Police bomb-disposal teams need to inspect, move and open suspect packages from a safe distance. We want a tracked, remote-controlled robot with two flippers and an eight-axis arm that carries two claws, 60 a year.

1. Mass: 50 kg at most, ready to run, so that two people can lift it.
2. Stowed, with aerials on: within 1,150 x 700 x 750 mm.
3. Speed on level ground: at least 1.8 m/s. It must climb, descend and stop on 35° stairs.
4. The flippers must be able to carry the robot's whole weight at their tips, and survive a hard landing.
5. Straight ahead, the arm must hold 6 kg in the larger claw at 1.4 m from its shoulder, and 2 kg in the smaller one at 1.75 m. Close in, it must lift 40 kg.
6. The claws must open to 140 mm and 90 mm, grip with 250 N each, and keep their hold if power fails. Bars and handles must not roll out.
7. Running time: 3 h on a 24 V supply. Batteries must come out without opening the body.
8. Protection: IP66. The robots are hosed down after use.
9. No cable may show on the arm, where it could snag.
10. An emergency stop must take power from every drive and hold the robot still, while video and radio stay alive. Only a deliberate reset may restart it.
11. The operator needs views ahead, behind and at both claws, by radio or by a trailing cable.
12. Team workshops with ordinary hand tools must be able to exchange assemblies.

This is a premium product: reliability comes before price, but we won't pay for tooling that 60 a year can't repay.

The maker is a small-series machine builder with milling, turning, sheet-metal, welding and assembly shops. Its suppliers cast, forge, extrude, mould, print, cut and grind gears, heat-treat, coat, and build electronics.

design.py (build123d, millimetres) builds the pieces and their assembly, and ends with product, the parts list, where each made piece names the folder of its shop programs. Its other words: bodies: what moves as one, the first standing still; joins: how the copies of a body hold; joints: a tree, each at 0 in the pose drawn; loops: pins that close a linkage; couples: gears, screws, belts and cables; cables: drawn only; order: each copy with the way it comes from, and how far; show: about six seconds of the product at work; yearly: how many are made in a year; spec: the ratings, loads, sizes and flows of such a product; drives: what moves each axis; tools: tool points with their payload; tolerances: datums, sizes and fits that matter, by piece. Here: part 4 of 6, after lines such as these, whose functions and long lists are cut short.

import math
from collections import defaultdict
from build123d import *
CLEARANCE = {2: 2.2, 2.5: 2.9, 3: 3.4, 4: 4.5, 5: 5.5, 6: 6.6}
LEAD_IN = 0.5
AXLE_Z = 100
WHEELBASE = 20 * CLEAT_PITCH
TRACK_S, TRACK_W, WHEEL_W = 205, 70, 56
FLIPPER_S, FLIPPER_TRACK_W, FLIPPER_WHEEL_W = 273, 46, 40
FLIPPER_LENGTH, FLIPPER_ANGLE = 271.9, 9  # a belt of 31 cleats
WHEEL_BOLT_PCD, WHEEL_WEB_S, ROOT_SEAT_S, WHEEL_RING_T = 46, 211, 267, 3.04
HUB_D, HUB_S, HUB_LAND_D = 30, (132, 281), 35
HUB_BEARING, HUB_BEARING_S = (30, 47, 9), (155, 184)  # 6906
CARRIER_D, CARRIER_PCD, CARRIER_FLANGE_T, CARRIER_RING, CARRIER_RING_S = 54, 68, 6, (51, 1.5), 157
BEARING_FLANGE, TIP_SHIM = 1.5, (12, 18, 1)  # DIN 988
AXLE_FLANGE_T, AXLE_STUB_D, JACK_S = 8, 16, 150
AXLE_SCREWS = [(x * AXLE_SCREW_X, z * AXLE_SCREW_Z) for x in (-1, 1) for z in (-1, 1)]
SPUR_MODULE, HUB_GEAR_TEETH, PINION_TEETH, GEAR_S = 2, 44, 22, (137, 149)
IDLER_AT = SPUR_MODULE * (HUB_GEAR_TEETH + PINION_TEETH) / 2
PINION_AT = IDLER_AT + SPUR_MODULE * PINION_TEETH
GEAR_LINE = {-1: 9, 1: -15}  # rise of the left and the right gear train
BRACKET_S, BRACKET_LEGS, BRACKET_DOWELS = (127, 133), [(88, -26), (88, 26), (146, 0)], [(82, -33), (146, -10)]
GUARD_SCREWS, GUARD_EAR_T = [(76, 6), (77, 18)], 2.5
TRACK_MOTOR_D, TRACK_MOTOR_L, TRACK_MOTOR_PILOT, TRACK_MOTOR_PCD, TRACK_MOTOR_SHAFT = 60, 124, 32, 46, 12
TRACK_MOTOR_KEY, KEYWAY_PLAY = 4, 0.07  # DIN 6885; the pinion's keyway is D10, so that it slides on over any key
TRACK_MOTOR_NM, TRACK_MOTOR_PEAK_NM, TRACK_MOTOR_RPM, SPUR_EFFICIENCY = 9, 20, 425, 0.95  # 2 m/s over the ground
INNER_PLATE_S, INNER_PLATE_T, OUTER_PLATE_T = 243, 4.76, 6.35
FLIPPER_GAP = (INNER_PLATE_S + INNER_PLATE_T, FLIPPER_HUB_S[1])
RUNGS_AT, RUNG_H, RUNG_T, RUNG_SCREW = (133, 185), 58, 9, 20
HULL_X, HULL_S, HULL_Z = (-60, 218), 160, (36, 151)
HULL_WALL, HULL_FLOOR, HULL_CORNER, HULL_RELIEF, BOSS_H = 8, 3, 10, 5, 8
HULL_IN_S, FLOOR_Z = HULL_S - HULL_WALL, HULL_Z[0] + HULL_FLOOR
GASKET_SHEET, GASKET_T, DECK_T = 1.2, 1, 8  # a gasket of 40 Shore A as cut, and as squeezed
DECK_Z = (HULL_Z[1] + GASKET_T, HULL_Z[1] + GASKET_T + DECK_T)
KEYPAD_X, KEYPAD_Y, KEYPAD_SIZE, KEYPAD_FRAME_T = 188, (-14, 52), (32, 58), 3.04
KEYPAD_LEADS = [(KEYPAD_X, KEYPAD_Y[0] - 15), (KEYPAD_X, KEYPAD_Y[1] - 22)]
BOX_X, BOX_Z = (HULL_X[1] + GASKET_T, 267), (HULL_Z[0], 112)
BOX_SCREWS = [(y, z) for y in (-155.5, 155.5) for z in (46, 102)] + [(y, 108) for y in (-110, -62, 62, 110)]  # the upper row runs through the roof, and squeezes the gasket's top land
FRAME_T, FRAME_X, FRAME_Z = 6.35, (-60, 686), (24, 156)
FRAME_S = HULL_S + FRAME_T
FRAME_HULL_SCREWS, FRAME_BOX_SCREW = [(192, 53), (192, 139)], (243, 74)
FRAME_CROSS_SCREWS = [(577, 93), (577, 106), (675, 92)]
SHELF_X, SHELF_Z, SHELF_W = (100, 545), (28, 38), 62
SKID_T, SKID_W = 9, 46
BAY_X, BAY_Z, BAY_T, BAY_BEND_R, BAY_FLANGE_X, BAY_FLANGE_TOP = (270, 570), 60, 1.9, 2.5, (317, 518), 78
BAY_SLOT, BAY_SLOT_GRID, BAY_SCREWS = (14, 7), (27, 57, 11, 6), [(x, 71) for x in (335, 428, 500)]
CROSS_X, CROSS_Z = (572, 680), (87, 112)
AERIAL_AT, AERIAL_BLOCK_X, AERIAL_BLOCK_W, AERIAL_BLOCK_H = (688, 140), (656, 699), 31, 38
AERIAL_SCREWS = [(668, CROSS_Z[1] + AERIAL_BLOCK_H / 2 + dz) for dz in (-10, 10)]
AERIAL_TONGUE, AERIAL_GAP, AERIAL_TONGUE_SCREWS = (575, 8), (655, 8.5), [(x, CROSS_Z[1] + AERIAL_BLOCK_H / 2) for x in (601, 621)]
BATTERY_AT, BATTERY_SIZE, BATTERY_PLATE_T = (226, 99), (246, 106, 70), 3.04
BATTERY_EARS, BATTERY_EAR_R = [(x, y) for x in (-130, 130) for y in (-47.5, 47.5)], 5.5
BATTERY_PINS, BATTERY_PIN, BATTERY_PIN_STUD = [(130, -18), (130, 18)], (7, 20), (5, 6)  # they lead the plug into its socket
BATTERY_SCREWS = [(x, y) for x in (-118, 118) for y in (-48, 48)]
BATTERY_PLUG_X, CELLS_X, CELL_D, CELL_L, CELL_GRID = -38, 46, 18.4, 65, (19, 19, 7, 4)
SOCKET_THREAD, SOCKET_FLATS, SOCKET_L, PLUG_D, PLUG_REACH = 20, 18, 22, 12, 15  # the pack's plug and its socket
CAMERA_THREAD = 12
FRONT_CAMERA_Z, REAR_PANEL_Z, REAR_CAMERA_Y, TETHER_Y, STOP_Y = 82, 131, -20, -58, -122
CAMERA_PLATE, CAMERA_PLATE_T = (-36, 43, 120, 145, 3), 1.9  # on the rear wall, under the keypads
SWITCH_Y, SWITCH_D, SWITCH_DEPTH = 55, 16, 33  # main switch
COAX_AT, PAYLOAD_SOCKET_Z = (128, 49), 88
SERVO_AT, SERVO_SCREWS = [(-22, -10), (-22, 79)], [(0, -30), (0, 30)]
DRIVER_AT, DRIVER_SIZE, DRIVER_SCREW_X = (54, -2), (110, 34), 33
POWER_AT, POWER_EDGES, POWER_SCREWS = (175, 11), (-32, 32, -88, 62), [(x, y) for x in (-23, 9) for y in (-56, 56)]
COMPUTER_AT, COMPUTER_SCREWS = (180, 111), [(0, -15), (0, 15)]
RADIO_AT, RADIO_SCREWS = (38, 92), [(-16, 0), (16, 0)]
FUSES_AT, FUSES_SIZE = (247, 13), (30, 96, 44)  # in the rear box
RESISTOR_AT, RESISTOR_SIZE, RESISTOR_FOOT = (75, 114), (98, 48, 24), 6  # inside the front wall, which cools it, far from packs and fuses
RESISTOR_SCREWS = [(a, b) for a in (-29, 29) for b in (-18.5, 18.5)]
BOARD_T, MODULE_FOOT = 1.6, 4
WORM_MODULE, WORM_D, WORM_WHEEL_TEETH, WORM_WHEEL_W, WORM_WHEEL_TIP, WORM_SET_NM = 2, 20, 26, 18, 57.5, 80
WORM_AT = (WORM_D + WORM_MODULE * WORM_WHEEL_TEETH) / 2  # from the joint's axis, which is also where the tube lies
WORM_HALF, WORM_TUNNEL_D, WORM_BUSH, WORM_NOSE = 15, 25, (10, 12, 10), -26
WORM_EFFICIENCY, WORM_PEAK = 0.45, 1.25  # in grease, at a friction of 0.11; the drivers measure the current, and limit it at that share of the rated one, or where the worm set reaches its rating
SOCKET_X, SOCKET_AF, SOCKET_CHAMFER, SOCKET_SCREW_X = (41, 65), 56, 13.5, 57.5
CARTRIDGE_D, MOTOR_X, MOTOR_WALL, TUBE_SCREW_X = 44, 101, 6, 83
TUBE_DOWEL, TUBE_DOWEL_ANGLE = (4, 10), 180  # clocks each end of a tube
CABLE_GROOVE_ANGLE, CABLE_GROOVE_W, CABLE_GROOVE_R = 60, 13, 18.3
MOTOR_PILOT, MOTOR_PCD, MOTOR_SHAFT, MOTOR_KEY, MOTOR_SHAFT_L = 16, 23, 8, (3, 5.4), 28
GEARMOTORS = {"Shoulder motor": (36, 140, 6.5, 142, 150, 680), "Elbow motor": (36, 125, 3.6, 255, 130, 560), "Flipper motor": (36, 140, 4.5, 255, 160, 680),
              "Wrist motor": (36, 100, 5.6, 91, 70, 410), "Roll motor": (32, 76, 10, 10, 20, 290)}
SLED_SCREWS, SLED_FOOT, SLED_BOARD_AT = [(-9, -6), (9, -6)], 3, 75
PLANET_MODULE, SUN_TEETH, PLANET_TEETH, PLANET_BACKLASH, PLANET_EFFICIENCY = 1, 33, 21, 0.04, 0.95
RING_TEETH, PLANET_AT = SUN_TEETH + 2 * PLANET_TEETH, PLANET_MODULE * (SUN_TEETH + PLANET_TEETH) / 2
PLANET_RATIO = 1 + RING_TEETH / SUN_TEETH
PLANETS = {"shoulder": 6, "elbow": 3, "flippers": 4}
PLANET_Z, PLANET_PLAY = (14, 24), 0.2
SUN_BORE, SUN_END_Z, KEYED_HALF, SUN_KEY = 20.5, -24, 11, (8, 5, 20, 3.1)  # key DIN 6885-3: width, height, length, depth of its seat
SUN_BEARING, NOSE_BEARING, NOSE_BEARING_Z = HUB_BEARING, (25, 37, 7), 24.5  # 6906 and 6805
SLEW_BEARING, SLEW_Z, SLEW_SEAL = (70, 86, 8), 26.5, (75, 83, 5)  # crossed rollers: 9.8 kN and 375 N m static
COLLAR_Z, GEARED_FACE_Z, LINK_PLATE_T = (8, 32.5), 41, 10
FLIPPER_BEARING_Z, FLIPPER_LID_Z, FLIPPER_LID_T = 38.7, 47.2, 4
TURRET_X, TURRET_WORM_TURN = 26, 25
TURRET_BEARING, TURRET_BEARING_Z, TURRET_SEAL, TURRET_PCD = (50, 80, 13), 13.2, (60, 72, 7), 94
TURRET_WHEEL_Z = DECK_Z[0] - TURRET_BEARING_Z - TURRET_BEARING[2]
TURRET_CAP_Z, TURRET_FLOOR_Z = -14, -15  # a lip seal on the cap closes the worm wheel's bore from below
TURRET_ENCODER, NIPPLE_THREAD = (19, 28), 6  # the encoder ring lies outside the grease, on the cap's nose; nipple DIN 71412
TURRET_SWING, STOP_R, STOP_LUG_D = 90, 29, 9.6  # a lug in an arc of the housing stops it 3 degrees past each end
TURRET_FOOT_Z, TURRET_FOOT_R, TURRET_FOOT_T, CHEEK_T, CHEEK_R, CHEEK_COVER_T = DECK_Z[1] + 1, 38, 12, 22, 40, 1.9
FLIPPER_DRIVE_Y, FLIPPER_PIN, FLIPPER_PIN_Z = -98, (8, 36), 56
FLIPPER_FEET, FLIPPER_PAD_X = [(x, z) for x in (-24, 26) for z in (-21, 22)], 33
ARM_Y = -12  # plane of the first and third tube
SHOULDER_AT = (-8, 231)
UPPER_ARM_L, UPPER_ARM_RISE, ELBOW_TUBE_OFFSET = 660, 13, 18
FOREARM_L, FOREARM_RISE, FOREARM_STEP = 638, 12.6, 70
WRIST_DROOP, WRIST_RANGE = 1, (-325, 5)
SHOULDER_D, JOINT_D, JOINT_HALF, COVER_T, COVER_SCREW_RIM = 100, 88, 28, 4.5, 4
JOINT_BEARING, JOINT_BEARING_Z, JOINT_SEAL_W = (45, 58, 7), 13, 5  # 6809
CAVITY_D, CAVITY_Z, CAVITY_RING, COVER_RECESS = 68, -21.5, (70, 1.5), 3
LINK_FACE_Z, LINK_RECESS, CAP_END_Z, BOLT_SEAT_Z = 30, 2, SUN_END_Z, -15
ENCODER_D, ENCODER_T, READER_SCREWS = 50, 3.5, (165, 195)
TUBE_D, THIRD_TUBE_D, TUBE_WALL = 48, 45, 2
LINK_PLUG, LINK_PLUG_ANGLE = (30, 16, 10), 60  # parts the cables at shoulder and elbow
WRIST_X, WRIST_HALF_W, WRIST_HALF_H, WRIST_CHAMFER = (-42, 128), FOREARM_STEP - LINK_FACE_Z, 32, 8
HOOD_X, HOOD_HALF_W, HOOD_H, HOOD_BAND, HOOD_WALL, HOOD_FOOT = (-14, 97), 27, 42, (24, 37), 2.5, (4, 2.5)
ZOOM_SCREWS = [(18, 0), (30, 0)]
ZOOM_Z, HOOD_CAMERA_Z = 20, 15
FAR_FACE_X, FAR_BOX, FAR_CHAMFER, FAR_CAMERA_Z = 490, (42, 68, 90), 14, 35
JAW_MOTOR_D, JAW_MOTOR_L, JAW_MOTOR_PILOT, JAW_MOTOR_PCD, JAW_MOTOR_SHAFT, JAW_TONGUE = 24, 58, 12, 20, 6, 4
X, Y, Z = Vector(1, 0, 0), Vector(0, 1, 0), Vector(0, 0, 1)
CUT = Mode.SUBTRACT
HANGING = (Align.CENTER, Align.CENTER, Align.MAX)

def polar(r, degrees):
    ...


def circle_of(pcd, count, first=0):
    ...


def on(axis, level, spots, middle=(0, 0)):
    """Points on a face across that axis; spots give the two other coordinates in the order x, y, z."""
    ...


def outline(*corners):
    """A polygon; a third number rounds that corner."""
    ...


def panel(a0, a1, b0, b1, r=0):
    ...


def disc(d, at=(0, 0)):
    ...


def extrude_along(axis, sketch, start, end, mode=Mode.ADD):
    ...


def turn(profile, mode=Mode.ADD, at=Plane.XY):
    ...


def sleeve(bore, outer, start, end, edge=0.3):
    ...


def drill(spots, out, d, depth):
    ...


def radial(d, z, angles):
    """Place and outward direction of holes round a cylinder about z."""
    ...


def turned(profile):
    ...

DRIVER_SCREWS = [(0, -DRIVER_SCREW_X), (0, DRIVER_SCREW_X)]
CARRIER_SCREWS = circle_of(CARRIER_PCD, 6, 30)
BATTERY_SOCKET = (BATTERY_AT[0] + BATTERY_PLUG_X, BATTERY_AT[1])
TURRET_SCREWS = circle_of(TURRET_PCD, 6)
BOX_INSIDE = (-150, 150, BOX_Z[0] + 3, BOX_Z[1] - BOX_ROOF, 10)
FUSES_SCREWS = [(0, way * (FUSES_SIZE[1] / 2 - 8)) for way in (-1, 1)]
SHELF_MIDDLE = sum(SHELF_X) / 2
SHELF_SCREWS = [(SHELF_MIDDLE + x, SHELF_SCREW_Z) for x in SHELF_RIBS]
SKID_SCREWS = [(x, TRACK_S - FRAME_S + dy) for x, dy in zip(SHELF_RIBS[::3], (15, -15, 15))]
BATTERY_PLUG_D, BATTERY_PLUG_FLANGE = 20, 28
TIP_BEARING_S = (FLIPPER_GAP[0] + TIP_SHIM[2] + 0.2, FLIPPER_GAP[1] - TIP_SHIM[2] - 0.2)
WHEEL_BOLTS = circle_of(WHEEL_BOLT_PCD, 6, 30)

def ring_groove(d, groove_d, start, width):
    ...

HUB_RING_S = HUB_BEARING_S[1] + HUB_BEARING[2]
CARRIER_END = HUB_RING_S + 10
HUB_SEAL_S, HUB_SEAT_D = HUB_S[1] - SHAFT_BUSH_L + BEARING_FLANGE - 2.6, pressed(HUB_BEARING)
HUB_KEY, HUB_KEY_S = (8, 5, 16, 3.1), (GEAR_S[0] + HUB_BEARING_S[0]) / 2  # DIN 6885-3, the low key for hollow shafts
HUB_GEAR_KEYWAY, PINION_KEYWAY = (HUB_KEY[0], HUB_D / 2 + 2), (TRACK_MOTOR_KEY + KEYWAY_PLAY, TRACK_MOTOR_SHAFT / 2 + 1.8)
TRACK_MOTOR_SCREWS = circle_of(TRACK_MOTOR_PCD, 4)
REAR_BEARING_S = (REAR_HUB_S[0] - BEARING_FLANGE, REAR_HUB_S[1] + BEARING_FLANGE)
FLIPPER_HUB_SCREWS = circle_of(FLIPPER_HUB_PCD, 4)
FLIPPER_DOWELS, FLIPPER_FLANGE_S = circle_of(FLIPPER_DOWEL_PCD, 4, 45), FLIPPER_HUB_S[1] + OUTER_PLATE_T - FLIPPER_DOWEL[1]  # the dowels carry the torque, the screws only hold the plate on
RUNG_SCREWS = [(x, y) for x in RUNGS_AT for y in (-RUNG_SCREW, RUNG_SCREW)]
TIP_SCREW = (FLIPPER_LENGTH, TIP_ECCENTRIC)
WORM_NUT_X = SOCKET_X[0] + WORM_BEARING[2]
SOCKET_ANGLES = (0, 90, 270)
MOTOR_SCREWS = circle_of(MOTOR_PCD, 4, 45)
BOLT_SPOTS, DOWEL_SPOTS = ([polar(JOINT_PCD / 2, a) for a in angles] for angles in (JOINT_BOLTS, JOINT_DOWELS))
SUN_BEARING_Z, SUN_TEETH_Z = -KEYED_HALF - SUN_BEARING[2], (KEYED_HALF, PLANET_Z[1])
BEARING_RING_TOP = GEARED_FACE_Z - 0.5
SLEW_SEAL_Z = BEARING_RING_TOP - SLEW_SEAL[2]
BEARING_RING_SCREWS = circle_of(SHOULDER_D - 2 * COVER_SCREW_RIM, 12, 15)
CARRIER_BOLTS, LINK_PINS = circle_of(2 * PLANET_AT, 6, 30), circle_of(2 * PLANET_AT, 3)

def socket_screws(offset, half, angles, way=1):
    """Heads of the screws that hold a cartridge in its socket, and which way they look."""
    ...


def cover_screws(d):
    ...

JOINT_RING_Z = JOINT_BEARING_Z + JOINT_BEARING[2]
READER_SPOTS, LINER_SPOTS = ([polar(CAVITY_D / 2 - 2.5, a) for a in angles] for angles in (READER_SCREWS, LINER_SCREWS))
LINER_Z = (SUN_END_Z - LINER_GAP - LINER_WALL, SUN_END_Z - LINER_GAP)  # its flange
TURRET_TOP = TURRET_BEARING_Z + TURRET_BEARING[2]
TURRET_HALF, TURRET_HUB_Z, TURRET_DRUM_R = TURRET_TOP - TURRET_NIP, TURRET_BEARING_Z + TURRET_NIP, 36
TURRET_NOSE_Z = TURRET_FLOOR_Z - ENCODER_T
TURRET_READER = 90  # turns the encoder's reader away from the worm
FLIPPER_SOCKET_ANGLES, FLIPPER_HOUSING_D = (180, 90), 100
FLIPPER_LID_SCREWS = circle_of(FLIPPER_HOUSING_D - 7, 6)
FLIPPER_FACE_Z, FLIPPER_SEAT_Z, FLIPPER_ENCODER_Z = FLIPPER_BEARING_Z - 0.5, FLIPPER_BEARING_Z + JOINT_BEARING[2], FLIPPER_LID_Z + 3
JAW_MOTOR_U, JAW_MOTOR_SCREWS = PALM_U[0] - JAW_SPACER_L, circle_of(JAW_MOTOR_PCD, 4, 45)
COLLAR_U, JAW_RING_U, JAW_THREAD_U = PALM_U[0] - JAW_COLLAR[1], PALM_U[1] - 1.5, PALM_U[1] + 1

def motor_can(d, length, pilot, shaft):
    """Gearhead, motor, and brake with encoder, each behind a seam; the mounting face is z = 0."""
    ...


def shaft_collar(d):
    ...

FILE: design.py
def make_gearmotor(name):
    d, length, *_ = GEARMOTORS[name]
    with BuildPart() as motor:
        turn(motor_can(d, length, MOTOR_PILOT, MOTOR_SHAFT))
        drill(on("z", 0, MOTOR_SCREWS), Z, 3, 7)
        drill(on("z", -length, SLED_SCREWS), -Z, 3, 6)
    return motor.part


def make_gearmotor_shaft():
    with BuildPart() as shaft:
        turn([*shaft_collar(MOTOR_SHAFT - 0.02), (MOTOR_SHAFT - 0.02, MOTOR_SHAFT_L, 0.4), (0, MOTOR_SHAFT_L)])
        extrude_along("z", panel(0, MOTOR_KEY[1] - 0.2, 0.02 - MOTOR_KEY[0] / 2, MOTOR_KEY[0] / 2 - 0.02), 8, MOTOR_SHAFT_L - 0.5)
    return shaft.part


def make_track_motor():
    with BuildPart() as motor:
        turn(motor_can(TRACK_MOTOR_D, TRACK_MOTOR_L, TRACK_MOTOR_PILOT, 15))
        drill(on("z", 0, TRACK_MOTOR_SCREWS), Z, 5, 10)
    return motor.part


def make_track_motor_shaft():
    seat, end, d = GEAR_S[0] - BRACKET_S[0], GEAR_S[1] - BRACKET_S[0], TRACK_MOTOR_SHAFT - 0.02
    with BuildPart() as shaft:
        turn([*shaft_collar(15), (15, seat), (d, seat), *ring_groove(d, 11.5, end, 1.1), (d, end + 2.4), (0, end + 2.4)])
        extrude_along("z", panel(0, PINION_KEYWAY[1] - 0.2, 0.02 - TRACK_MOTOR_KEY / 2, TRACK_MOTOR_KEY / 2 - 0.02), seat + 1, end - 1)
    return shaft.part


def make_jaw_motor():
    with BuildPart() as motor:
        turn(motor_can(JAW_MOTOR_D, JAW_MOTOR_L, JAW_MOTOR_PILOT, JAW_MOTOR_SHAFT))
        drill(on("z", 0, JAW_MOTOR_SCREWS), Z, 2, 8)
    return motor.part


def make_jaw_motor_shaft():
    end = COLLAR_U - JAW_MOTOR_U - 0.8
    with BuildPart() as shaft:
        turn([*shaft_collar(JAW_MOTOR_SHAFT), (JAW_MOTOR_SHAFT, end, 0.4), (0, end)])
        for side in (-1, 1):
            extrude_along("z", panel(-JAW_MOTOR_SHAFT, JAW_MOTOR_SHAFT, side * JAW_TONGUE / 2, side * JAW_MOTOR_SHAFT), 2.1, end, CUT)
    return shaft.part


def make_grease_nipple():
    with BuildPart() as nipple:
        turn([(0, -5.5), (NIPPLE_THREAD, -5.5, LEAD_IN), (NIPPLE_THREAD, 3), (4.5, 4), (4.5, 5.5), (6.5, 7), (6.5, 8), (4.5, 9.5), (0, 9.5)])
        with BuildSketch():
            RegularPolygon(3.5, 6, major_radius=False)
        extrude(amount=3)
    return nipple.part


def make_encoder_ring(shaft_d, outer):
    return turned(sleeve(shaft_d + 0.06, outer, 0, ENCODER_T, 0.2))


def make_sun_encoder_ring():
    """Its hub stops on the inner ring of the sun's bearing."""
    seat, hub, length, thick = SUN_BEARING[0] + 0.06, SUN_BEARING[0] + 4, SUN_BEARING_Z - SUN_END_Z, CAVITY_Z - 0.3 - SUN_END_Z
    return turned([(seat, 0, 0.2), (ENCODER_D, 0, 0.2), (ENCODER_D, thick, 0.2), (hub, thick), (hub, length), (seat, length, 0.2)])


def make_encoder_reader(ring_d):
    with BuildPart() as reader:
        with BuildSketch():
            Circle(CAVITY_D / 2 - 0.1)
            Circle(ring_d / 2 + 0.4, mode=CUT)
            add(outline((0, 0), polar(60, READER_SCREWS[0] - 8), polar(60, READER_SCREWS[1] + 8)), mode=Mode.INTERSECT)
        extrude(amount=-3)
        drill(on("z", 0, READER_SPOTS), Z, 2.7, 3)
    return reader.part


def make_camera():
    return turned([(0, -28), (CAMERA_THREAD - 1.2, -28), (CAMERA_THREAD - 1.2, -11), (CAMERA_THREAD, -11), (CAMERA_THREAD, 0), (16, 0), (16, 3.5, 0.6), (10, 3.5), (9, 2), (0, 2.6)])


def make_zoom_camera():
    front = HOOD_X[0] + 5
    with BuildPart() as camera:
        extrude_along("x", panel(-12.5, 12.5, 0, 34, 2), 4, 50)
        extrude_along("x", disc(27, (0, ZOOM_Z)), front, 4)
        drill([(front, 0, ZOOM_Z)], -X, 21, 1.5)
        drill(on("z", 0, ZOOM_SCREWS), -Z, 3, 6)
    return camera.part


def make_window():
    return turned([(0, 0), (30, 0), (30, 2), (0, 2)])


def make_panel_socket():
    return turned([(0, -20), (10, -20), (10, -9), (CAMERA_THREAD, -9), (CAMERA_THREAD, 0), (18, 0), (18, 3), (15, 3), (15, 12, 0.8), (10, 12), (10, 5), (0, 5)])


def make_coax_socket():
    return turned([(0, -8), (6, -8), (6, 0), (9, 0), (9, 8, 0.6), (0, 8)])


def make_stop_button():
    return turned([(0, -34), (14.6, -34), (14.6, -10), (16, -10), (16, 0), (20, 0), (20, 5), (12, 5), (12, 9), (29, 11), (29, 16), (20, 20), (0, 21)])


def make_main_switch():
    with BuildPart() as switch:
        turn([(0, -26), (14, -26), (14, -15), (SWITCH_D, -15), (SWITCH_D, 0), (18, 0), (18, 2, 0.8), (12, 2), (12, 2.3), (0, 2.3)])
        with Locations(*[(x, 0, -26) for x in (-4, 0, 4)]):
            Box(0.5, 2.8, SWITCH_DEPTH - 26, align=HANGING)
    return switch.part


def make_panel_nut(d, flats, thick):
    with BuildPart() as nut:
        with BuildSketch():
            RegularPolygon(flats / 2, 6, major_radius=False)
            Circle(d / 2, mode=CUT)
        extrude(amount=-thick)
    return nut.part


def make_battery_socket():
    top, floor = FRAME_T - 1, FRAME_T - PLUG_REACH - 0.3
    with BuildPart() as socket:
        turn([(0, -SOCKET_L), (SOCKET_FLATS - 0.5, -SOCKET_L), (SOCKET_FLATS - 0.5, -14), (SOCKET_THREAD, -14), (SOCKET_THREAD, 0), (25, 0), (25, top, 0.5), (PLUG_D + 0.2, top, 2), (PLUG_D + 0.2, floor), (0, floor)])
        for side in (-1, 1):
            extrude_along("z", panel(side * SOCKET_FLATS / 2, side * SOCKET_THREAD, -SOCKET_THREAD, SOCKET_THREAD), -SOCKET_L, 0, CUT)
    return socket.part


def make_battery_pack():
    """Seven cells in series and four in parallel, between two holders; protection board and plug stand in front of them."""
    pitch_x, pitch_y, columns, rows = CELL_GRID
    top, half = BATTERY_SIZE[2] - 2, rows * pitch_y / 2 + 1
    with BuildPart() as pack:
        for z in (top - CELL_L - 2, top - 2):
            extrude_along("z", panel(BATTERY_PLUG_X - 16, CELLS_X + columns * pitch_x / 2 + 1, -half, half, 6), z, z + 2)
        with Locations((CELLS_X, 0, top - 1)):
            with GridLocations(*CELL_GRID):
                Cylinder(CELL_D / 2, CELL_L, align=HANGING)
        extrude_along("z", panel(BATTERY_PLUG_X - 5, BATTERY_PLUG_X + 5, -32, 32), top - CELL_L, top - 2)
        frame_face = -GASKET_T - BATTERY_PLATE_T
        turn([(0, frame_face - PLUG_REACH), (PLUG_D, frame_face - PLUG_REACH, 1), (PLUG_D, frame_face - 0.5), (BATTERY_PLUG_D, frame_face - 0.5), (BATTERY_PLUG_D, 0), (BATTERY_PLUG_FLANGE, 0),
              (BATTERY_PLUG_FLANGE, top - CELL_L), (0, top - CELL_L)], at=Plane((BATTERY_PLUG_X, 0, 0)))
    return pack.part


def make_fuse_block():
    length, width, height = FUSES_SIZE
    with BuildPart() as block:
        extrude_along("z", panel(-length / 2, length / 2, -width / 2, width / 2, 2), 0, height)
        with Locations((0, 0, height)):
            with GridLocations(1, 16, 1, 5):
                Box(11, 4, 18)
        drill(on("z", 0, FUSES_SCREWS), -Z, 4, 9)
    return block.part


def make_brake_resistor():
    length, width, height = RESISTOR_SIZE
    with BuildPart() as resistor:
        extrude_along("z", panel(-length / 2, length / 2, -width / 2, width / 2), 0, RESISTOR_FOOT)
        extrude_along("x", outline((-13.5, 0), (13.5, 0), (13.5, height, 4), (-13.5, height, 4)), -length / 2, length / 2)
        drill(on("z", 0, RESISTOR_SCREWS), -Z, 4, RESISTOR_FOOT)
    return resistor.part


def module(length, width, height, screws):
    """A cased electronic unit with cooling fins."""
    with BuildPart() as case:
        extrude_along("z", panel(-length / 2, length / 2, -width / 2, width / 2, 3), 0, height)
        with Locations((0, 0, height)):
            with GridLocations(6, 1, int(length / 6) - 1, 1):
                Box(3, width, 4, align=HANGING, mode=CUT)
        drill(on("z", height, screws), Z, CLEARANCE[3], height)
        drill(on("z", height, screws), Z, 7, height - MODULE_FOOT)
    return case.part


def make_track_controller():
    return module(44, 72, 20, SERVO_SCREWS)


def make_computer():
    return module(56, 74, 28, COMPUTER_SCREWS)


def make_radio():
    return module(62, 50, 26, RADIO_SCREWS)


def make_keypad():
    length, width = KEYPAD_SIZE
    with BuildPart() as pad:
        extrude_along("z", panel(0.5 - length / 2, length / 2 - 0.5, 0.5 - width / 2, width / 2 - 0.5, 2), 0, 2.4)
    return pad.part


def aerial_foot(height):
    return [(0, -20), (10, -20), (10, 0), (21, 0), (21, 22, 1), (18, 22), (18, height - 14), (20, height - 14), (20, height, 2)]


def make_stub_aerial():
    return turned([*aerial_foot(142), (13, 142), (12, 215), (8, 322), (5, 326), (0, 326)])


def make_whip_aerial():
    with BuildPart() as aerial:
        turn([*aerial_foot(106), (0, 106)])
        with BuildLine(Plane.XZ) as rod:
            TangentArc((0, 100), (24, 212), tangent=(0, 1))
            Line((24, 212), (86, 455))
        for edge in rod.edges():
            add(Solid.sweep(Face(Wire.make_circle(2.2, Plane(edge @ 0, z_dir=edge % 0))), Wire([edge])))
        with Locations((24, 0, 212)):
            Sphere(2.5)
        with Locations((86, 0, 455)):
            Sphere(4)
    return aerial.part


# ================================================================ where each copy stands, and how it gets there
PLACES, BODIES = defaultdict(list), defaultdict(list)
JOINS, JOINTS, COUPLES, LOOPS, DRIVES, TOOLS = [], [], [], [], [], []
HOME, FLIP, SQUEEZED = Location(), Rot(180, 0, 0), Pos(0, 0, (GASKET_T - GASKET_SHEET) / 2)
SIDES = {-1: "left", 1: "right"}


def frame(origin, x=X, z=Z):
    return Plane(origin, x_dir=x, z_dir=z).location


def facing(origin, z):
    return Plane(origin, z_dir=z).location


def up(z):
    return Pos(0, 0, z)


def spin(degrees):
    return Rot(0, 0, degrees)


def point(at, p=(0, 0, 0)):
    return (at * Pos(*p)).position


def heading(at, v):
    return point(at, v) - at.position


def numbers(v):
    return [round(c, 4) + 0.0 for c in v]


def copy_of(piece, body, place):
    PLACES[piece].append(place)
    BODIES[body].append(name := f"{piece}-{len(PLACES[piece])}")
    return name


def join(how, first, *others):
    JOINS.extend([first, other, how] for other in others)


def hinge(name, parent, body, at, axis=Z, span=None, kind="hinge", **more):
    JOINTS.append({"name": name, "type": kind, "on": parent, "moves": body, "at": numbers(at.position), "axis": numbers(heading(at, axis)), **({"range": list(span)} if span else {}), **more})


def couple(follower, driver, between, **how):
    COUPLES.append({"follows": follower, "drive": driver, "between": list(between), **how})


def drive(joint, motor, rated, peak, speed, brake=True):
    DRIVES.append({"joint": joint, "by": list(motor), "rated": round(rated), "peak": round(peak), "speed": round(speed, 1), "brake": brake})


class Bench:
    """A group in the order of assembly. Moves lead from a copy's place outward, in the copy's own axes."""

    def __init__(self, name):
        self.name, self.steps = name, []

    def step(self, names, axes, moves, **more):
        path = [heading(axes, move) for move in moves]
        way = {"path": [numbers(p) for p in path]} if len(path) > 1 else {"from": numbers(path[0].normalized()), "travel": round(path[0].length, 1)} if path else {}
        self.steps.append({"put": names, **way, **more})

    def fit(self, piece, body, place, *moves, **more):
        self.step([name := copy_of(piece, body, place)], place, moves, **more)
        return name

    def unit(self, parts, *moves):
        """The fixed and the moving part of one bought unit, each as (piece, body, place)."""
        self.step(names := [copy_of(*part) for part in parts], parts[0][2], moves)
        return names

    def bearing(self, size, inner_body, outer_body, place, *moves):
        return self.unit([(f"{size} inner ring", inner_body, place), (f"{size} outer ring", outer_body, place)], *moves)

    def clip(self, piece, seat, body, place, *moves):
        join("snap", self.fit(piece, body, place, *moves), seat)

    def take(self, group, axes, *moves, **more):
        self.steps.append({"group": group.name, "steps": group.steps})
        self.step([f"@{group.name}"], axes, moves, **more)

    def screws(self, size, body, at, spots, out, sunk=0):
        length = float(size.split("x")[-1]) + sunk
        self.step([copy_of(size, body, at * facing(spot, out)) for spot in spots], at, [out * (length + 2)])

    def screws_round(self, size, body, at, heads):
        for spot, out in heads:
            self.screws(size, body, at, [spot], out)


# ---------------------------------------------------------------- worm drives
WORM_LINE = frame((0, WORM_AT, 0), Y, X)
ON_MOTOR = up(MOTOR_X) * FLIP


def fit_nose_bush(bench, housing, carrier, at):
    join("press", housing, bench.fit("Nose bush", carrier, at * WORM_LINE * up(WORM_NOSE), Z * 95))


def fit_worm(bench, joint, carrier, at, wheel, wheel_joint, ratio, travel=100):
    """Winds a worm with its thrust bearing into mesh."""
    body, line = f"{joint} worm", at * WORM_LINE
    group = Bench(body)
    worm = group.fit("Worm", body, line)
    group.bearing("QJ202", body, carrier, line * up(SOCKET_X[0]), Z * 60)
    group.fit("Lock nut", body, line * up(WORM_NUT_X), Z * 45)
    bench.take(group, line, Z * travel)
    hinge(body, carrier, body, line * up(SOCKET_X[0]))
    couple(body, wheel_joint, (worm, wheel), ratio=ratio, unit=True)


def fit_driver_board(bench, body, motor_end):
    """A driver board on its sled, behind a gearmotor."""
    sled = motor_end * Rot(0, 180, 0)
    board = sled * frame((0, -1, SLED_BOARD_AT), Z, Y)
    bench.fit("Board sled", body, sled, Z * 20)
    bench.screws("Cap screw M3x8", body, sled, on("z", SLED_FOOT, SLED_SCREWS), Z)
    bench.fit("Driver board", body, board, Z * 30)
    bench.screws("Tapping screw 2.9x9.5", body, board, [(way * DRIVER_SCREW_X, 0, BOARD_T) for way in (-1, 1)], Z)


def fit_worm_motor(bench, joint, carrier, at, motor, travel, angles=SOCKET_ANGLES, half=SOCKET_AF / 2, board=False):
    _, length, torque, rpm, *_ = GEARMOTORS[motor]
    place = at * WORM_LINE * spin(CABLE_GROOVE_ANGLE + angles[0])
    group = Bench(f"{joint} motor")
    group.fit("Worm cartridge", carrier, place)
    parts = group.unit([(motor, carrier, place * ON_MOTOR), (f"{motor} shaft", f"{joint} worm", at * WORM_LINE * ON_MOTOR)], Z * -35)
    group.screws("Cap screw M3x12", carrier, place, on("z", MOTOR_X - MOTOR_WALL, MOTOR_SCREWS), -Z)
    if board:
        fit_driver_board(group, carrier, place * ON_MOTOR * up(-length))
    bench.take(group, place, Z * travel)
    bench.screws_round("Sunk screw M5x12", carrier, at, socket_screws(WORM_AT, half, angles))
    stage, efficiency = (PLANET_RATIO, PLANET_EFFICIENCY) if joint in PLANETS else (1, 1)
    rated = torque * WORM_WHEEL_TEETH * WORM_EFFICIENCY * stage * efficiency
    drive(joint, parts, rated, min(WORM_PEAK * rated, WORM_SET_NM * stage * efficiency), 6 * rpm / WORM_WHEEL_TEETH / stage)


def fit_encoder(bench, hub, hub_body, ring_at, carrier, reader_at, ring="Encoder ring", reader="Encoder reader"):
    join("glue", hub, bench.fit(ring, hub_body, ring_at, Z * -20))
    bench.fit(reader, carrier, reader_at, Z * -20)
    bench.screws("Cap screw M2.5x8", carrier, reader_at, on("z", -3, READER_SPOTS), -Z)


def fit_cover(bench, piece, d, body, place):
    bench.fit("Cover O-ring", body, place * up(0.39 * CAVITY_RING[1]), Z * 10)
    bench.fit(piece, body, place, Z * 10)
    bench.screws("Sunk screw M3x10", body, place, on("z", COVER_T, cover_screws(d)), Z)


def fit_liner(bench, body, at):
    bench.fit("Cable liner", body, at, Z * -75)
    bench.screws("Cap screw M2.5x8", body, at, on("z", LINER_Z[1], LINER_SPOTS), -Z)


def wrist_joint(carrier, at, hub_body, hub_at):
    """A drum with its bearings, wheel, worm and gearmotor; its hubs wait for the third link."""
    bench = Bench("wrist")
    housing = bench.fit("Joint housing", carrier, at)
    rear_ring, _ = bench.bearing("6809", hub_body, carrier, at * up(-JOINT_RING_Z), Z * 55)
    cap = bench.fit("Cap hub", hub_body, hub_at, Z * 60)
    wheel = bench.fit("Worm wheel", hub_body, hub_at, Z * 45)
    hub = bench.fit("Output hub", hub_body, hub_at, Z * 30)
    join("press", hub, *[bench.fit("Dowel 5x45", hub_body, hub_at * Pos(*spot, -5), Z * 45) for spot in DOWEL_SPOTS])
    front_ring, _ = bench.bearing("6809", hub_body, carrier, at * up(JOINT_BEARING_Z), Z * 30)
    join("press", cap, rear_ring)
    join("press", hub, front_ring)
    bench.clip("Bore circlip 58", housing, carrier, at * up(JOINT_RING_Z), Z * 25)
    join("press", housing, bench.fit("Joint seal", carrier, at * up(JOINT_HALF - JOINT_SEAL_W), Z * 20))
    fit_encoder(bench, cap, hub_body, hub_at * up(CAP_END_Z), carrier, at * up(CAVITY_Z))
    fit_nose_bush(bench, housing, carrier, at)
    fit_worm(bench, "wrist", carrier, at, wheel, "wrist", WORM_WHEEL_TEETH)
    fit_worm_motor(bench, "wrist", carrier, at, "Wrist motor", 60)
    return bench


def fit_planets(bench, joint, housing_body, at, ring, hub_body, hub_at, sense):
    """The sun with its worm wheel, the planets, and the sun's nose bearing; their hinges are on the carrier.
    sense is -1 where the housing, not the carrier, turns about +z. Gives the sun, its place, and the wheel."""
    toward = heading(at.inverse() * hub_at, X)
    first = math.degrees(math.atan2(toward.Y, toward.X))
    body, sun_at = f"{joint} sun", at * spin(first * PLANET_RATIO)
    group = Bench(body)
    sun = group.fit("Sun gear", body, sun_at)
    for degrees in (0, 180):
        group.fit("Sun key", body, sun_at * spin(degrees) * frame((HUB_D / 2 - SUN_KEY[3], 0, 0), Z, X), Z * 10)
    wheel = group.fit("Keyed worm wheel", body, sun_at, Z * -45)
    rear, _ = group.bearing("6906", body, housing_body, at * up(SUN_BEARING_Z), Z * -20)
    bench.take(group, at, Z * 65)
    hinge(body, hub_body, body, at * up(NOSE_BEARING_Z))
    for k in range(PLANETS[joint]):
        degrees, name = first + 360 * k / PLANETS[joint], f"{joint} planet {k + 1}"
        place, group = at * Pos(*polar(PLANET_AT, degrees)) * spin(degrees * (1 - RING_TEETH / PLANET_TEETH)), Bench(name)
        planet = group.fit("Planet gear", name, place)
        join("press", planet, group.fit("Planet bush", name, place * up(PLANET_Z[0]), Z * 15))
        bench.take(group, at, Z * 25)
        hinge(name, hub_body, name, place * up(PLANET_Z[0]))
        couple(name, joint, (planet, ring), ratio=-sense * RING_TEETH / PLANET_TEETH)
    nose, _ = bench.bearing("6805", body, hub_body, at * up(NOSE_BEARING_Z), Z * 15)
    join("press", sun, rear, nose)
    couple(body, name, (sun, planet), ratio=-PLANET_TEETH / SUN_TEETH)
    return sun, sun_at, wheel


def fit_planet_pins(bench, joint, carrier, body, at):
    for spot in circle_of(2 * PLANET_AT, PLANETS[joint]):
        piece = "Link pin" if joint != "flippers" and any(math.dist(spot, pin) < 0.01 for pin in LINK_PINS) else "Planet pin"
        join("press", carrier, bench.fit(piece, body, at * Pos(*spot, PLANET_Z[0] + PLANET_PLAY), Z * -40))


SUN_WORM_RATIO = WORM_WHEEL_TEETH * (1 + SUN_TEETH / RING_TEETH)  # turns of the worm in its housing for one of the sun on its carrier


def geared_joint(joint, piece, cover_piece, d, body, at, hub_body, hub_at, motor, sense):
    """Shoulder or elbow: gearmotor, worm and planetary stage in a drum, whose carrier waits for the other link."""
    bench, group = Bench(joint), Bench(f"{joint} carrier")
    housing = bench.fit(piece, body, at)
    join("press", housing, ring := bench.fit("Ring gear", body, at, Z * 25))
    sun, sun_at, wheel = fit_planets(bench, joint, body, at, ring, hub_body, hub_at, sense)
    carrier = group.fit("Planet carrier", hub_body, hub_at)
    fit_planet_pins(group, joint, carrier, hub_body, hub_at)
    inner, _ = group.bearing("Slew bearing", hub_body, body, at * up(SLEW_Z), Z * 30)
    join("press", carrier, inner, group.fit("Seal sleeve", hub_body, at, Z * 20))
    bench.take(group, at, Z * 25)
    bench.fit("Ring gasket", body, at * up(COLLAR_Z[1]) * SQUEEZED, Z * 25)
    lid = bench.fit("Bearing ring", body, at, Z * 25)
    bench.screws("Sunk screw M3x16", body, at, on("z", BEARING_RING_TOP, BEARING_RING_SCREWS), Z)
    join("press", lid, bench.fit("Slew seal", body, at * up(SLEW_SEAL_Z), Z * 20))
    fit_encoder(bench, sun, f"{joint} sun", sun_at * up(SUN_END_Z), body, at * up(CAVITY_Z), "Sun encoder ring")
    fit_nose_bush(bench, housing, body, at)
    fit_worm(bench, joint, body, at, wheel, f"{joint} sun", SUN_WORM_RATIO)
    fit_worm_motor(bench, joint, body, at, motor, 60, board=True)
    fit_liner(bench, body, at)
    fit_cover(bench, cover_piece, d, body, at * up(-JOINT_HALF) * FLIP)
    return bench


def bolt_carrier(bench, body, hub_at, plug_at):
    """From inside the link; then the two links' cables are plugged together."""
    bench.screws("Cap screw M6x25", body, hub_at, on("z", GEARED_FACE_Z + LINK_PLATE_T, CARRIER_BOLTS), Z, 6)
    bench.fit("Link plug", body, plug_at, Z * 75)
    bench.screws("Cap screw M3x10", body, plug_at, [(0, 0, MODULE_FOOT)], Z, LINK_PLUG[2])


def fit_tube_end(bench, body, seat, line, z):
    bench.screws_round("Button screw M5x8", body, line, radial(TUBE_D, z, SOCKET_ANGLES))
    for spot, out in radial(TUBE_D + 4 - 2 * TUBE_DOWEL[1], z, [TUBE_DOWEL_ANGLE]):
        join("press", seat, bench.fit("Dowel 4x10", body, line * facing(spot, out), Z * 12))


def latest(piece):
    return f"{piece}-{len(PLACES[piece])}"


# ---------------------------------------------------------------- hull
def outward(side, x=0):
    return frame((x, 0, AXLE_Z), X, Y * side)

def fit_electronics(bench):
    level = FLOOR_Z + BOSS_H
    for piece, middle, screws in (("Track controller", SERVO_AT[0], SERVO_SCREWS), ("Track controller", SERVO_AT[1], SERVO_SCREWS), ("Computer", COMPUTER_AT, COMPUTER_SCREWS), ("Radio", RADIO_AT, RADIO_SCREWS)):
        bench.fit(piece, "hull", Pos(*middle, level), *([Z * 8, Y * -14] if piece == "Computer" else []), Z * 110)  # the computer slides under the battery's socket
        bench.screws("Cap screw M3x10", "hull", HOME, on("z", level + MODULE_FOOT, screws, middle), Z)
    for piece, middle, screws, degrees in (("Driver board", DRIVER_AT, DRIVER_SCREWS, 90), ("Power board", POWER_AT, POWER_SCREWS, 0)):
        bench.fit(piece, "hull", Pos(*middle, level) * spin(degrees), Z * 110)
        bench.screws("Cap screw M3x8", "hull", HOME, on("z", level + BOARD_T, screws, middle), Z)
    bench.fit("Brake resistor", "hull", frame((HULL_X[0] + HULL_WALL, *RESISTOR_AT), Y, X), Z * 2, Y * 70)  # on heat-sink paste
    bench.screws("Button screw M4x8", "hull", HOME, on("x", HULL_X[0] + HULL_RELIEF, RESISTOR_SCREWS, RESISTOR_AT), -X)


def fit_panel_parts(bench):
    bench.fit("Camera", "hull", facing((HULL_X[0], 0, FRONT_CAMERA_Z), -X), Z * 35)
    join("glue", latest("Hull"), bench.fit("Camera plate", "hull", frame((HULL_X[1], 0, 0), Y, X), Z * 10))
    bench.fit("Camera", "hull", facing((HULL_X[1] + CAMERA_PLATE_T, REAR_CAMERA_Y, REAR_PANEL_Z), X), Z * 40)
    for piece, y in (("Panel socket", TETHER_Y), ("Stop button", STOP_Y)):
        bench.fit(piece, "hull", facing((HULL_X[1], y, REAR_PANEL_Z), X), Z * 40)
    switch_at = facing((HULL_X[1], SWITCH_Y, REAR_PANEL_Z), X)
    bench.fit("Main switch", "hull", switch_at, Z * 40)
    bench.fit("Main switch nut", "hull", switch_at * up(-HULL_WALL), Z * -30, heading(switch_at.inverse(), Z * 40))


def fit_track_motor(bench, side):
    name, degrees = SIDES[side], -side * GEAR_LINE[side]
    line = outward(side) * spin(degrees)
    motor_at, idler_at = line * Pos(PINION_AT, 0), line * Pos(IDLER_AT, 0)
    pinion_at = motor_at * spin(-2 * degrees)
    group, idler_group = Bench(f"{name} track motor"), Bench(f"{name} idler")
    group.fit("Motor bracket", "hull", line)
    motor = group.unit([("Track motor", "hull", motor_at * up(BRACKET_S[0])), ("Track motor shaft", f"{name} pinion", pinion_at * up(BRACKET_S[0]))], Z * -30)
    group.screws("Sunk screw M5x14", "hull", motor_at, on("z", BRACKET_S[1], TRACK_MOTOR_SCREWS), Z)
    pinion = group.fit("Pinion", f"{name} pinion", pinion_at, Z * 25)
    group.clip("Shaft circlip 12", motor[1], f"{name} pinion", pinion_at * up(GEAR_S[1]), Z * 10)
    idler = idler_group.fit("Idler", f"{name} idler", idler_at * spin(180 / PINION_TEETH + 2 * degrees))
    _, outer = idler_group.bearing("6000", "hull", f"{name} idler", idler_at * up(GEAR_S[0] + 2), Z * 15)
    join("press", idler, outer)
    group.take(idler_group, line, Z * 25)
    group.fit("Idler screw", "hull", idler_at * up(GEAR_S[0] + 2), Z * 25)
    bench.take(group, HOME, Z * 115)
    join("press", latest("Hull"), *[bench.fit("Dowel 5x12", "hull", line * Pos(*spot, HULL_S - HULL_RELIEF - 12), Z * 20) for spot in BRACKET_DOWELS])
    bench.screws("Button screw M5x12", "hull", line, on("z", HULL_S - HULL_RELIEF, BRACKET_LEGS), Z)
    hinge(f"{name} idler", "hull", f"{name} idler", idler_at * up(GEAR_S[0]))
    hinge(f"{name} pinion", "hull", f"{name} pinion", motor_at * up(GEAR_S[0]))
    couple(f"{name} pinion", f"{name} idler", (pinion, idler), ratio=-1)
    ratio = HUB_GEAR_TEETH / PINION_TEETH
    drive(f"{name} track", motor, TRACK_MOTOR_NM * ratio * SPUR_EFFICIENCY, TRACK_MOTOR_PEAK_NM * ratio * SPUR_EFFICIENCY, 6 * TRACK_MOTOR_RPM / ratio)
    return idler


def fit_side_frame(bench, side):
    group, outer = Bench(f"{SIDES[side]} frame"), side * FRAME_S
    shelf_at = Pos(SHELF_MIDDLE, outer, SHELF_Z[0]) * spin(90 - 90 * side)
    group.fit(f"{SIDES[side].title()} frame", "hull", frame((0, max(outer, side * HULL_S), 0), X, -Y))
    for spot in on("y", outer, BATTERY_PINS, BATTERY_AT):
        group.fit("Guide pin", "hull", facing(spot, Y * side), Z * 10)
    group.fit("Track shelf", "hull", shelf_at, Y * 10)
    group.screws("Sunk screw M5x16", "hull", HOME, on("y", side * HULL_S, SHELF_SCREWS), Y * -side)
    group.fit("Skid", "hull", shelf_at, Z * -15)
    group.screws("Sunk screw M4x16", "hull", shelf_at, on("z", -SKID_T, SKID_SCREWS), -Z)
    socket_at = frame((BATTERY_SOCKET[0], side * HULL_S, BATTERY_SOCKET[1]), X, Y * side)
    bench.fit("Battery socket", "hull", socket_at, Z * 25)
    bench.fit("Battery socket nut", "hull", socket_at * up(-HULL_WALL), Z * -18, Y * -side * 70)
    bench.take(group, HOME, Y * side * 20)
    bench.screws("Sunk screw M5x14", "hull", HOME, on("y", outer, FRAME_HULL_SCREWS), Y * side)


def fit_front_hub(bench, side, idler):
    name, at = SIDES[side], outward(side)
    body, group = f"{name} hub", Bench(f"{name} carrier")
    carrier = group.fit("Hub carrier", "hull", at)
    inside, _ = group.bearing("6906", body, "hull", at * up(HUB_BEARING_S[0]), Z * 55)
    group.fit("Hub spacer", body, at, Z * 45)
    outside, _ = group.bearing("6906", body, "hull", at * up(HUB_BEARING_S[1]), Z * 25)
    group.clip("Bore circlip 47", carrier, "hull", at * up(HUB_RING_S), Z * 15)
    join("press", carrier, group.fit("Hub seal", "hull", at * up(CARRIER_END - 7), Z * 12))
    group.fit("Carrier O-ring", "hull", at * up(CARRIER_RING_S), Z * -10)
    bench.take(group, at, Z * 25)
    bench.screws("Sunk screw M5x20", "hull", at, on("z", FRAME_S + CARRIER_FLANGE_T, CARRIER_SCREWS), Z)
    hub = bench.fit("Drive hub", body, at, Z * 100)
    join("press", hub, inside, outside)
    bench.fit("Hub key", body, at * frame((HUB_D / 2 - HUB_KEY[3], 0, HUB_KEY_S), Z, X), Z * 3.5, X * -25, Y * side * 60)
    gear = bench.fit("Hub gear", body, at, Z * -25, Y * -side * 110)
    bench.clip("Shaft circlip 30", hub, body, at * up(GEAR_S[0] - 1.5), Z * -8, Y * -side * 80)
    line = at * spin(-side * GEAR_LINE[side])
    bench.fit("Gear guard", "hull", line, Z * -27, *[heading(line.inverse(), move) for move in (X * -2, Z * 110)])
    bench.screws("Cap screw M3x8", "hull", line, on("z", BRACKET_S[0] - GUARD_EAR_T, GUARD_SCREWS), -Z)
    hinge(f"{name} track", "hull", body, at * up(HUB_BEARING_S[0]), Z * side)
    couple(f"{name} idler", f"{name} track", (idler, gear), ratio=-side * HUB_GEAR_TEETH / PINION_TEETH)
    return hub


FLIPPER_WAY = Vector(-math.cos(math.radians(FLIPPER_ANGLE)), 0, math.sin(math.radians(FLIPPER_ANGLE)))
FLIPPER_DRIVE = frame((0, FLIPPER_DRIVE_Y, AXLE_Z), X, Y)


def fit_flipper_drive(bench):
    at, shaft_at = FLIPPER_DRIVE, frame((0, 0, AXLE_Z), FLIPPER_WAY, Y)
    hub_at, group, carrier_group = shaft_at * up(FLIPPER_DRIVE_Y), Bench("flipper drive"), Bench("flipper carrier")
    housing = group.fit("Flipper housing", "hull", at)
    join("press", housing, clutch := group.fit("Tolerance ring", "hull", at, Z * 20))
    join("press", clutch, ring := group.fit("Flipper ring gear", "hull", at, Z * 20))
    *_, wheel = fit_planets(group, "flippers", "hull", at, ring, "flippers", hub_at, 1)
    carrier = carrier_group.fit("Flipper carrier", "flippers", hub_at)
    fit_planet_pins(carrier_group, "flippers", carrier, "flippers", hub_at)
    join("press", carrier, carrier_group.bearing("6809", "flippers", "hull", at * up(FLIPPER_BEARING_Z), Z * 30)[0])
    group.take(carrier_group, at, Z * 25)
    group.fit("Flipper lid", "hull", at, Z * 45)
    group.screws("Cap screw M3x10", "hull", at, on("z", JOINT_HALF + FLIPPER_LID_T, FLIPPER_LID_SCREWS), Z)
    fit_encoder(group, carrier, "flippers", hub_at * up(FLIPPER_ENCODER_Z) * FLIP, "hull", at * up(FLIPPER_LID_Z) * FLIP)
    fit_nose_bush(group, housing, "hull", at)
    bench.take(group, HOME, Y * 3, Z * 120)  # it comes down clear of the gear guard's ear
    bench.screws("Button screw M5x20", "hull", HOME, on("z", HULL_Z[0], FLIPPER_FEET, (0, FLIPPER_DRIVE_Y)), -Z)
    fit_worm(bench, "flippers", "hull", at, wheel, "flippers sun", SUN_WORM_RATIO, 250)
    fit_worm_motor(bench, "flippers", "hull", at, "Flipper motor", 200, FLIPPER_SOCKET_ANGLES)
    bench.fit("Flipper shaft", "flippers", shaft_at, Z * 600)
    join("press", carrier, bench.fit("Dowel 8x36", "flippers", hub_at * facing((0, -FLIPPER_PIN[1] / 2, FLIPPER_PIN_Z), Y), Z * 70))
    hinge("flippers", "hull", "flippers", at)


def fit_rear_frame(bench):
    group = Bench("rear box")
    group.fit("Rear box", "hull", HOME)
    group.fit("Fuse block", "hull", Pos(*FUSES_AT, BOX_INSIDE[2]), X * -50)
    group.screws("Sunk screw M4x10", "hull", HOME, on("z", BOX_Z[0], FUSES_SCREWS, FUSES_AT), -Z)
    for side, piece in zip(SIDES, ("Panel socket", "Charge socket")):
        group.fit(piece, "hull", facing((BOX_X[1], side * COAX_AT[0], PAYLOAD_SOCKET_Z), X), Z * 25)
        group.fit("Coax socket", "hull", facing((BOX_X[1], side * COAX_AT[0], COAX_AT[1]), X), Z * 12)
    bench.fit("Box gasket", "hull", frame((HULL_X[1], 0, 0), Y, X) * SQUEEZED, Z * 30, Y * 130)
    bench.take(group, HOME, X * 30, Z * 130)
    bench.screws("Cap screw M4x55", "hull", HOME, on("x", BOX_X[1], BOX_SCREWS), X)
    bench.fit("Bay floor", "hull", HOME, X * 20, Z * 110)
    bench.fit("Cross member", "hull", HOME, Z * 80)
    for side in SIDES:
        bench.screws("Sunk screw M5x16", "hull", HOME, on("y", side * FRAME_S, [FRAME_BOX_SCREW, *FRAME_CROSS_SCREWS]), Y * side)
        bench.screws("Button screw M4x8", "hull", HOME, on("y", side * (HULL_S - BAY_T), BAY_SCREWS), Y * -side)


def fit_flat_lid(bench, body, at, gasket_piece, piece, thick, screws, *moves):
    bench.fit(gasket_piece, body, at * SQUEEZED, *moves)
    bench.fit(piece, body, at * up(GASKET_T), *moves)
    bench.screws("Sunk screw M3x8", body, at, on("z", GASKET_T + thick, screws), Z)


def fit_running_gear(bench, side, hub):
    name, front, rear = SIDES[side], outward(side), outward(side, WHEELBASE)
    bench.fit("Rear axle", "hull", rear, Z * 35)
    bench.screws("Button screw M5x14", "hull", rear, on("z", HULL_S, AXLE_SCREWS), -Z)
    bench.screws("Hex screw M6x65", "hull", HOME, [(CROSS_X[1], side * JACK_S, AXLE_Z)], X)  # the jack screw is threaded up to its head, so it draws the axle through all of its take-up
    body, group = f"{name} rear wheel", Bench(f"{name} rear wheel")
    wheel = group.fit("Rear wheel", body, rear)
    _, first = group.bearing("F6903", "hull", body, rear * up(REAR_BEARING_S[0]), Z * -15)
    group.fit("Axle spacer", "hull", rear, Z * 50)
    _, second = group.bearing("F6903", "hull", body, rear * up(REAR_BEARING_S[1]) * FLIP, Z * -15)
    join("press", wheel, first, second)
    bench.take(group, rear, Z * 60)
    bench.fit("Axle washer", "hull", rear * up(REAR_BEARING_S[1]), Z * 15)
    bench.screws("Button screw M10x20", "hull", rear, [(0, 0, REAR_BEARING_S[1] + 2)], Z)
    hinge(body, "hull", body, rear * up(TRACK_S), Z * side)

    sprocket = bench.fit("Front wheel", f"{name} hub", front, Z * 130)
    root = bench.fit("Root wheel", f"{name} hub", front, Z * 80)
    bench.fit("Wheel ring", f"{name} hub", front * up(ROOT_SEAT_S), Z * 35)
    bench.screws("Cap screw M5x65", f"{name} hub", front, on("z", ROOT_SEAT_S + WHEEL_RING_T, WHEEL_BOLTS), Z)
    bench.fit("Shaft O-ring", f"{name} hub", front * up(HUB_SEAL_S + 1.3), Z * 40)
    join("press", hub, bench.fit("Flanged bush", f"{name} hub", front * up(HUB_S[1]), Z * 35))
    belt = bench.fit("Main track", "hull", front * up(TRACK_S), in_place="wound")  # endless, and worked over the wheels with the axle at the front of its slots
    couple(body, f"{name} track", (wheel, sprocket), belt=belt)
    return root


def fit_battery(bench, side):
    at = frame((BATTERY_AT[0], side * FRAME_S, BATTERY_AT[1]), X, Y * side)
    group = Bench(f"{SIDES[side]} battery")
    mouth = at * up(BATTERY_PLATE_T + GASKET_T)
    case = group.fit("Battery case", "hull", mouth * spin(90 + 90 * side))
    join("glue", case, group.fit("Battery pack", "hull", mouth, Z * -75))
    group.fit("Battery gasket", "hull", at * up(BATTERY_PLATE_T) * SQUEEZED, Z * -15)
    group.fit("Battery plate", "hull", at, Z * -15)
    group.screws("Sunk screw M3x8", "hull", at, on("z", 0, BATTERY_SCREWS), -Z)
    bench.take(group, at, Z * 140)
    bench.screws("Button screw M5x8", "hull", at, on("z", BATTERY_PLATE_T, BATTERY_EARS), Z)


def fit_flipper(bench, side, root):
    name, at = SIDES[side], frame((0, 0, AXLE_Z), FLIPPER_WAY, Y * side)
    body, tip_at = f"{name} tip wheel", at * Pos(FLIPPER_LENGTH, 0)
    group, wheel_group, outer_group = Bench(f"{name} flipper"), Bench(body), Bench(f"{name} outer plate")
    group.fit("Inner plate", "flippers", at * up(INNER_PLATE_S))
    for x in RUNGS_AT:
        group.fit("Flipper rung", "flippers", at * Pos(x, 0), Z * 10)
    group.screws("Sunk screw M4x14", "flippers", at, on("z", INNER_PLATE_S, RUNG_SCREWS), -Z)
    group.fit("Tip axle", "flippers", tip_at, Z * 10)
    group.screws("Sunk screw M5x14", "flippers", at, on("z", INNER_PLATE_S, [TIP_SCREW]), -Z)
    wheel = wheel_group.fit("Tip wheel", body, tip_at)
    for place in (up(TIP_BEARING_S[0]), up(TIP_BEARING_S[1]) * FLIP):
        join("press", wheel, wheel_group.bearing("F6901", "flippers", body, tip_at * place, Z * -12)[1])
    group.fit("Tip shim", "flippers", tip_at * up(TIP_BEARING_S[0] - TIP_SHIM[2]), Z * 60)
    group.take(wheel_group, at, Z * 60)
    group.fit("Tip shim", "flippers", tip_at * up(TIP_BEARING_S[1]), Z * 10)
    bench.take(group, at, X * 80)
    belt = bench.fit("Flipper track", "flippers", at * up(FLIPPER_S), in_place="wound")  # endless; until the outer plate is on, the frame is free, and tilts into it
    outside = FLIPPER_GAP[1] + OUTER_PLATE_T
    outer_group.fit("Outer plate", "flippers", at * up(FLIPPER_GAP[1]))
    hub = outer_group.fit("Flipper hub", "flippers", at, Z * -10)
    join("press", hub, *[outer_group.fit("Dowel 6x14", "flippers", at * Pos(*spot, FLIPPER_FLANGE_S), Z * 20) for spot in FLIPPER_DOWELS])
    outer_group.screws("Sunk screw M5x20", "flippers", at, on("z", outside, FLIPPER_HUB_SCREWS), Z)
    bench.take(outer_group, at, Z * 25)
    bench.screws("Sunk screw M6x16", "flippers", at, on("z", outside, [(0, 0), TIP_SCREW]), Z)
    bench.screws("Sunk screw M4x16", "flippers", at, on("z", outside, RUNG_SCREWS), Z)
    hinge(body, "flippers", body, tip_at * up(FLIPPER_S), Z * side)
    couple(body, f"{name} track", (wheel, root), belt=belt)


def fit_aerial(bench, side, piece):
    bench.fit("Aerial block" if side < 0 else "Right aerial block", "hull", Pos(0, side * HULL_S, CROSS_Z[1] + AERIAL_BLOCK_H / 2) * Rot(90 + 90 * side, 0, 0), Y * 10, X * 130)
    bench.screws("Cap screw M5x20", "hull", HOME, on("y", side * (HULL_S - 14), AERIAL_SCREWS), Y * -side, AERIAL_BLOCK_W)
    bench.screws("Sunk screw M5x14", "hull", HOME, on("y", side * (HULL_S - AERIAL_TONGUE[1]), AERIAL_TONGUE_SCREWS), Y * -side)
    bench.fit(piece, "hull", Pos(AERIAL_AT[0], side * AERIAL_AT[1], CROSS_Z[1] + AERIAL_BLOCK_H), Z * 30)


# ---------------------------------------------------------------- deck and turret
TURRET_DRIVE = Pos(TURRET_X, 0, TURRET_WHEEL_Z) * spin(TURRET_WORM_TURN)
TURRET = Pos(TURRET_X, 0, TURRET_FOOT_Z)


def deck_with_turret():
    bench, at, hub_at = Bench("deck"), TURRET_DRIVE, Pos(TURRET_X, 0, TURRET_WHEEL_Z) * spin(90)
    housing = bench.fit("Turret housing", "hull", at)
    bench.fit("Turret ring", "turret", hub_at, Z * 25)
    inner, _ = bench.bearing("Crossed roller", "turret", "hull", at * up(TURRET_BEARING_Z), Z * 20)
    hub = bench.fit("Turret hub", "turret", hub_at, Z * 30)
    join("press", hub, inner)
    wheel = bench.fit("Worm wheel", "turret", hub_at, Z * -40)
    join("press", hub, bench.fit("Dowel 5x45", "turret", hub_at * Pos(*DOWEL_SPOTS[1], 0), Z * 45))
    cap = bench.fit("Turret cap", "turret", hub_at, Z * -30)
    join("press", housing, bench.fit("Joint seal", "hull", at * up(TURRET_FLOOR_Z + JOINT_SEAL_W) * FLIP, Z * 20))
    bench.fit("Grease nipple", "hull", at * facing((-TURRET_DRUM_R, 0, 0), -X), Z * 20)
    fit_nose_bush(bench, housing, "hull", at)
    fit_worm(bench, "turret", "hull", at, wheel, "turret", WORM_WHEEL_TEETH)
    fit_worm_motor(bench, "turret", "hull", at, "Wrist motor", 60, half=TURRET_HALF)
    deck = bench.fit("Deck", "hull", HOME, Z * 25)
    bench.screws("Sunk screw M5x16", "hull", at, on("z", TURRET_TOP + DECK_T, TURRET_SCREWS), Z)
    join("press", deck, bench.fit("Turret seal", "hull", Pos(TURRET_X, 0, DECK_Z[1] - TURRET_SEAL[2]), Z * 25))
    bench.fit("Turret", "turret", TURRET, Z * 20)
    bench.screws("Sunk screw M5x60", "turret", hub_at, on("z", TURRET_CAP_Z, BOLT_SPOTS), -Z)
    fit_encoder(bench, cap, "turret", hub_at * up(TURRET_NOSE_Z), "hull", at * up(TURRET_FLOOR_Z) * spin(TURRET_READER), "Turret encoder ring", "Turret reader")
    join("press", deck, *[bench.fit("Wire seal", "hull", Pos(*spot, DECK_Z[1] - 2), Z * 12) for spot in KEYPAD_LEADS])
    join("glue", deck, bench.fit("Keypad frame", "hull", up(DECK_Z[1]), Z * 10), *[bench.fit("Keypad", "hull", Pos(KEYPAD_X, y, DECK_Z[1]), Z * 10) for y in KEYPAD_Y])
    hinge("turret", "hull", "turret", at * up(TURRET_BEARING_Z), Z, (-TURRET_SWING, TURRET_SWING))
    return bench


# ---------------------------------------------------------------- arm
def rising(degrees):
    return Vector(math.cos(math.radians(degrees)), 0, math.sin(math.radians(degrees)))


SHOULDER = frame((SHOULDER_AT[0], ARM_Y, SHOULDER_AT[1]), rising(UPPER_ARM_RISE), Y)
ELBOW_DRUM = SHOULDER * Pos(UPPER_ARM_L, WORM_AT - ELBOW_TUBE_OFFSET) * spin(180)
ELBOW_HUB = ELBOW_DRUM * up(-FOREARM_STEP)
ELBOW = frame(ELBOW_HUB.position, rising(180 - FOREARM_RISE), Y)
WRIST = ELBOW * Pos(FOREARM_L, 2 * WORM_AT) * spin(180)
WRIST_HUB = frame(WRIST.position, rising(-WRIST_DROOP), Y)
THIRD_LINK = WRIST_HUB * frame((0, 0, FOREARM_STEP), X, -Y)
ALONG = frame((0, 0, 0), Y, X)  # for turned pieces whose axis lies along x
CLAW_AT = {"Main": THIRD_LINK * Pos(WRIST_X[0], 0) * spin(180), "Second": THIRD_LINK * Pos(FAR_FACE_X, 0)}
POD = WRIST * Pos(0, WORM_AT)
HOOD = THIRD_LINK * up(WRIST_HALF_H)
SHOULDER_HUB = frame(SHOULDER.position, X, Y)
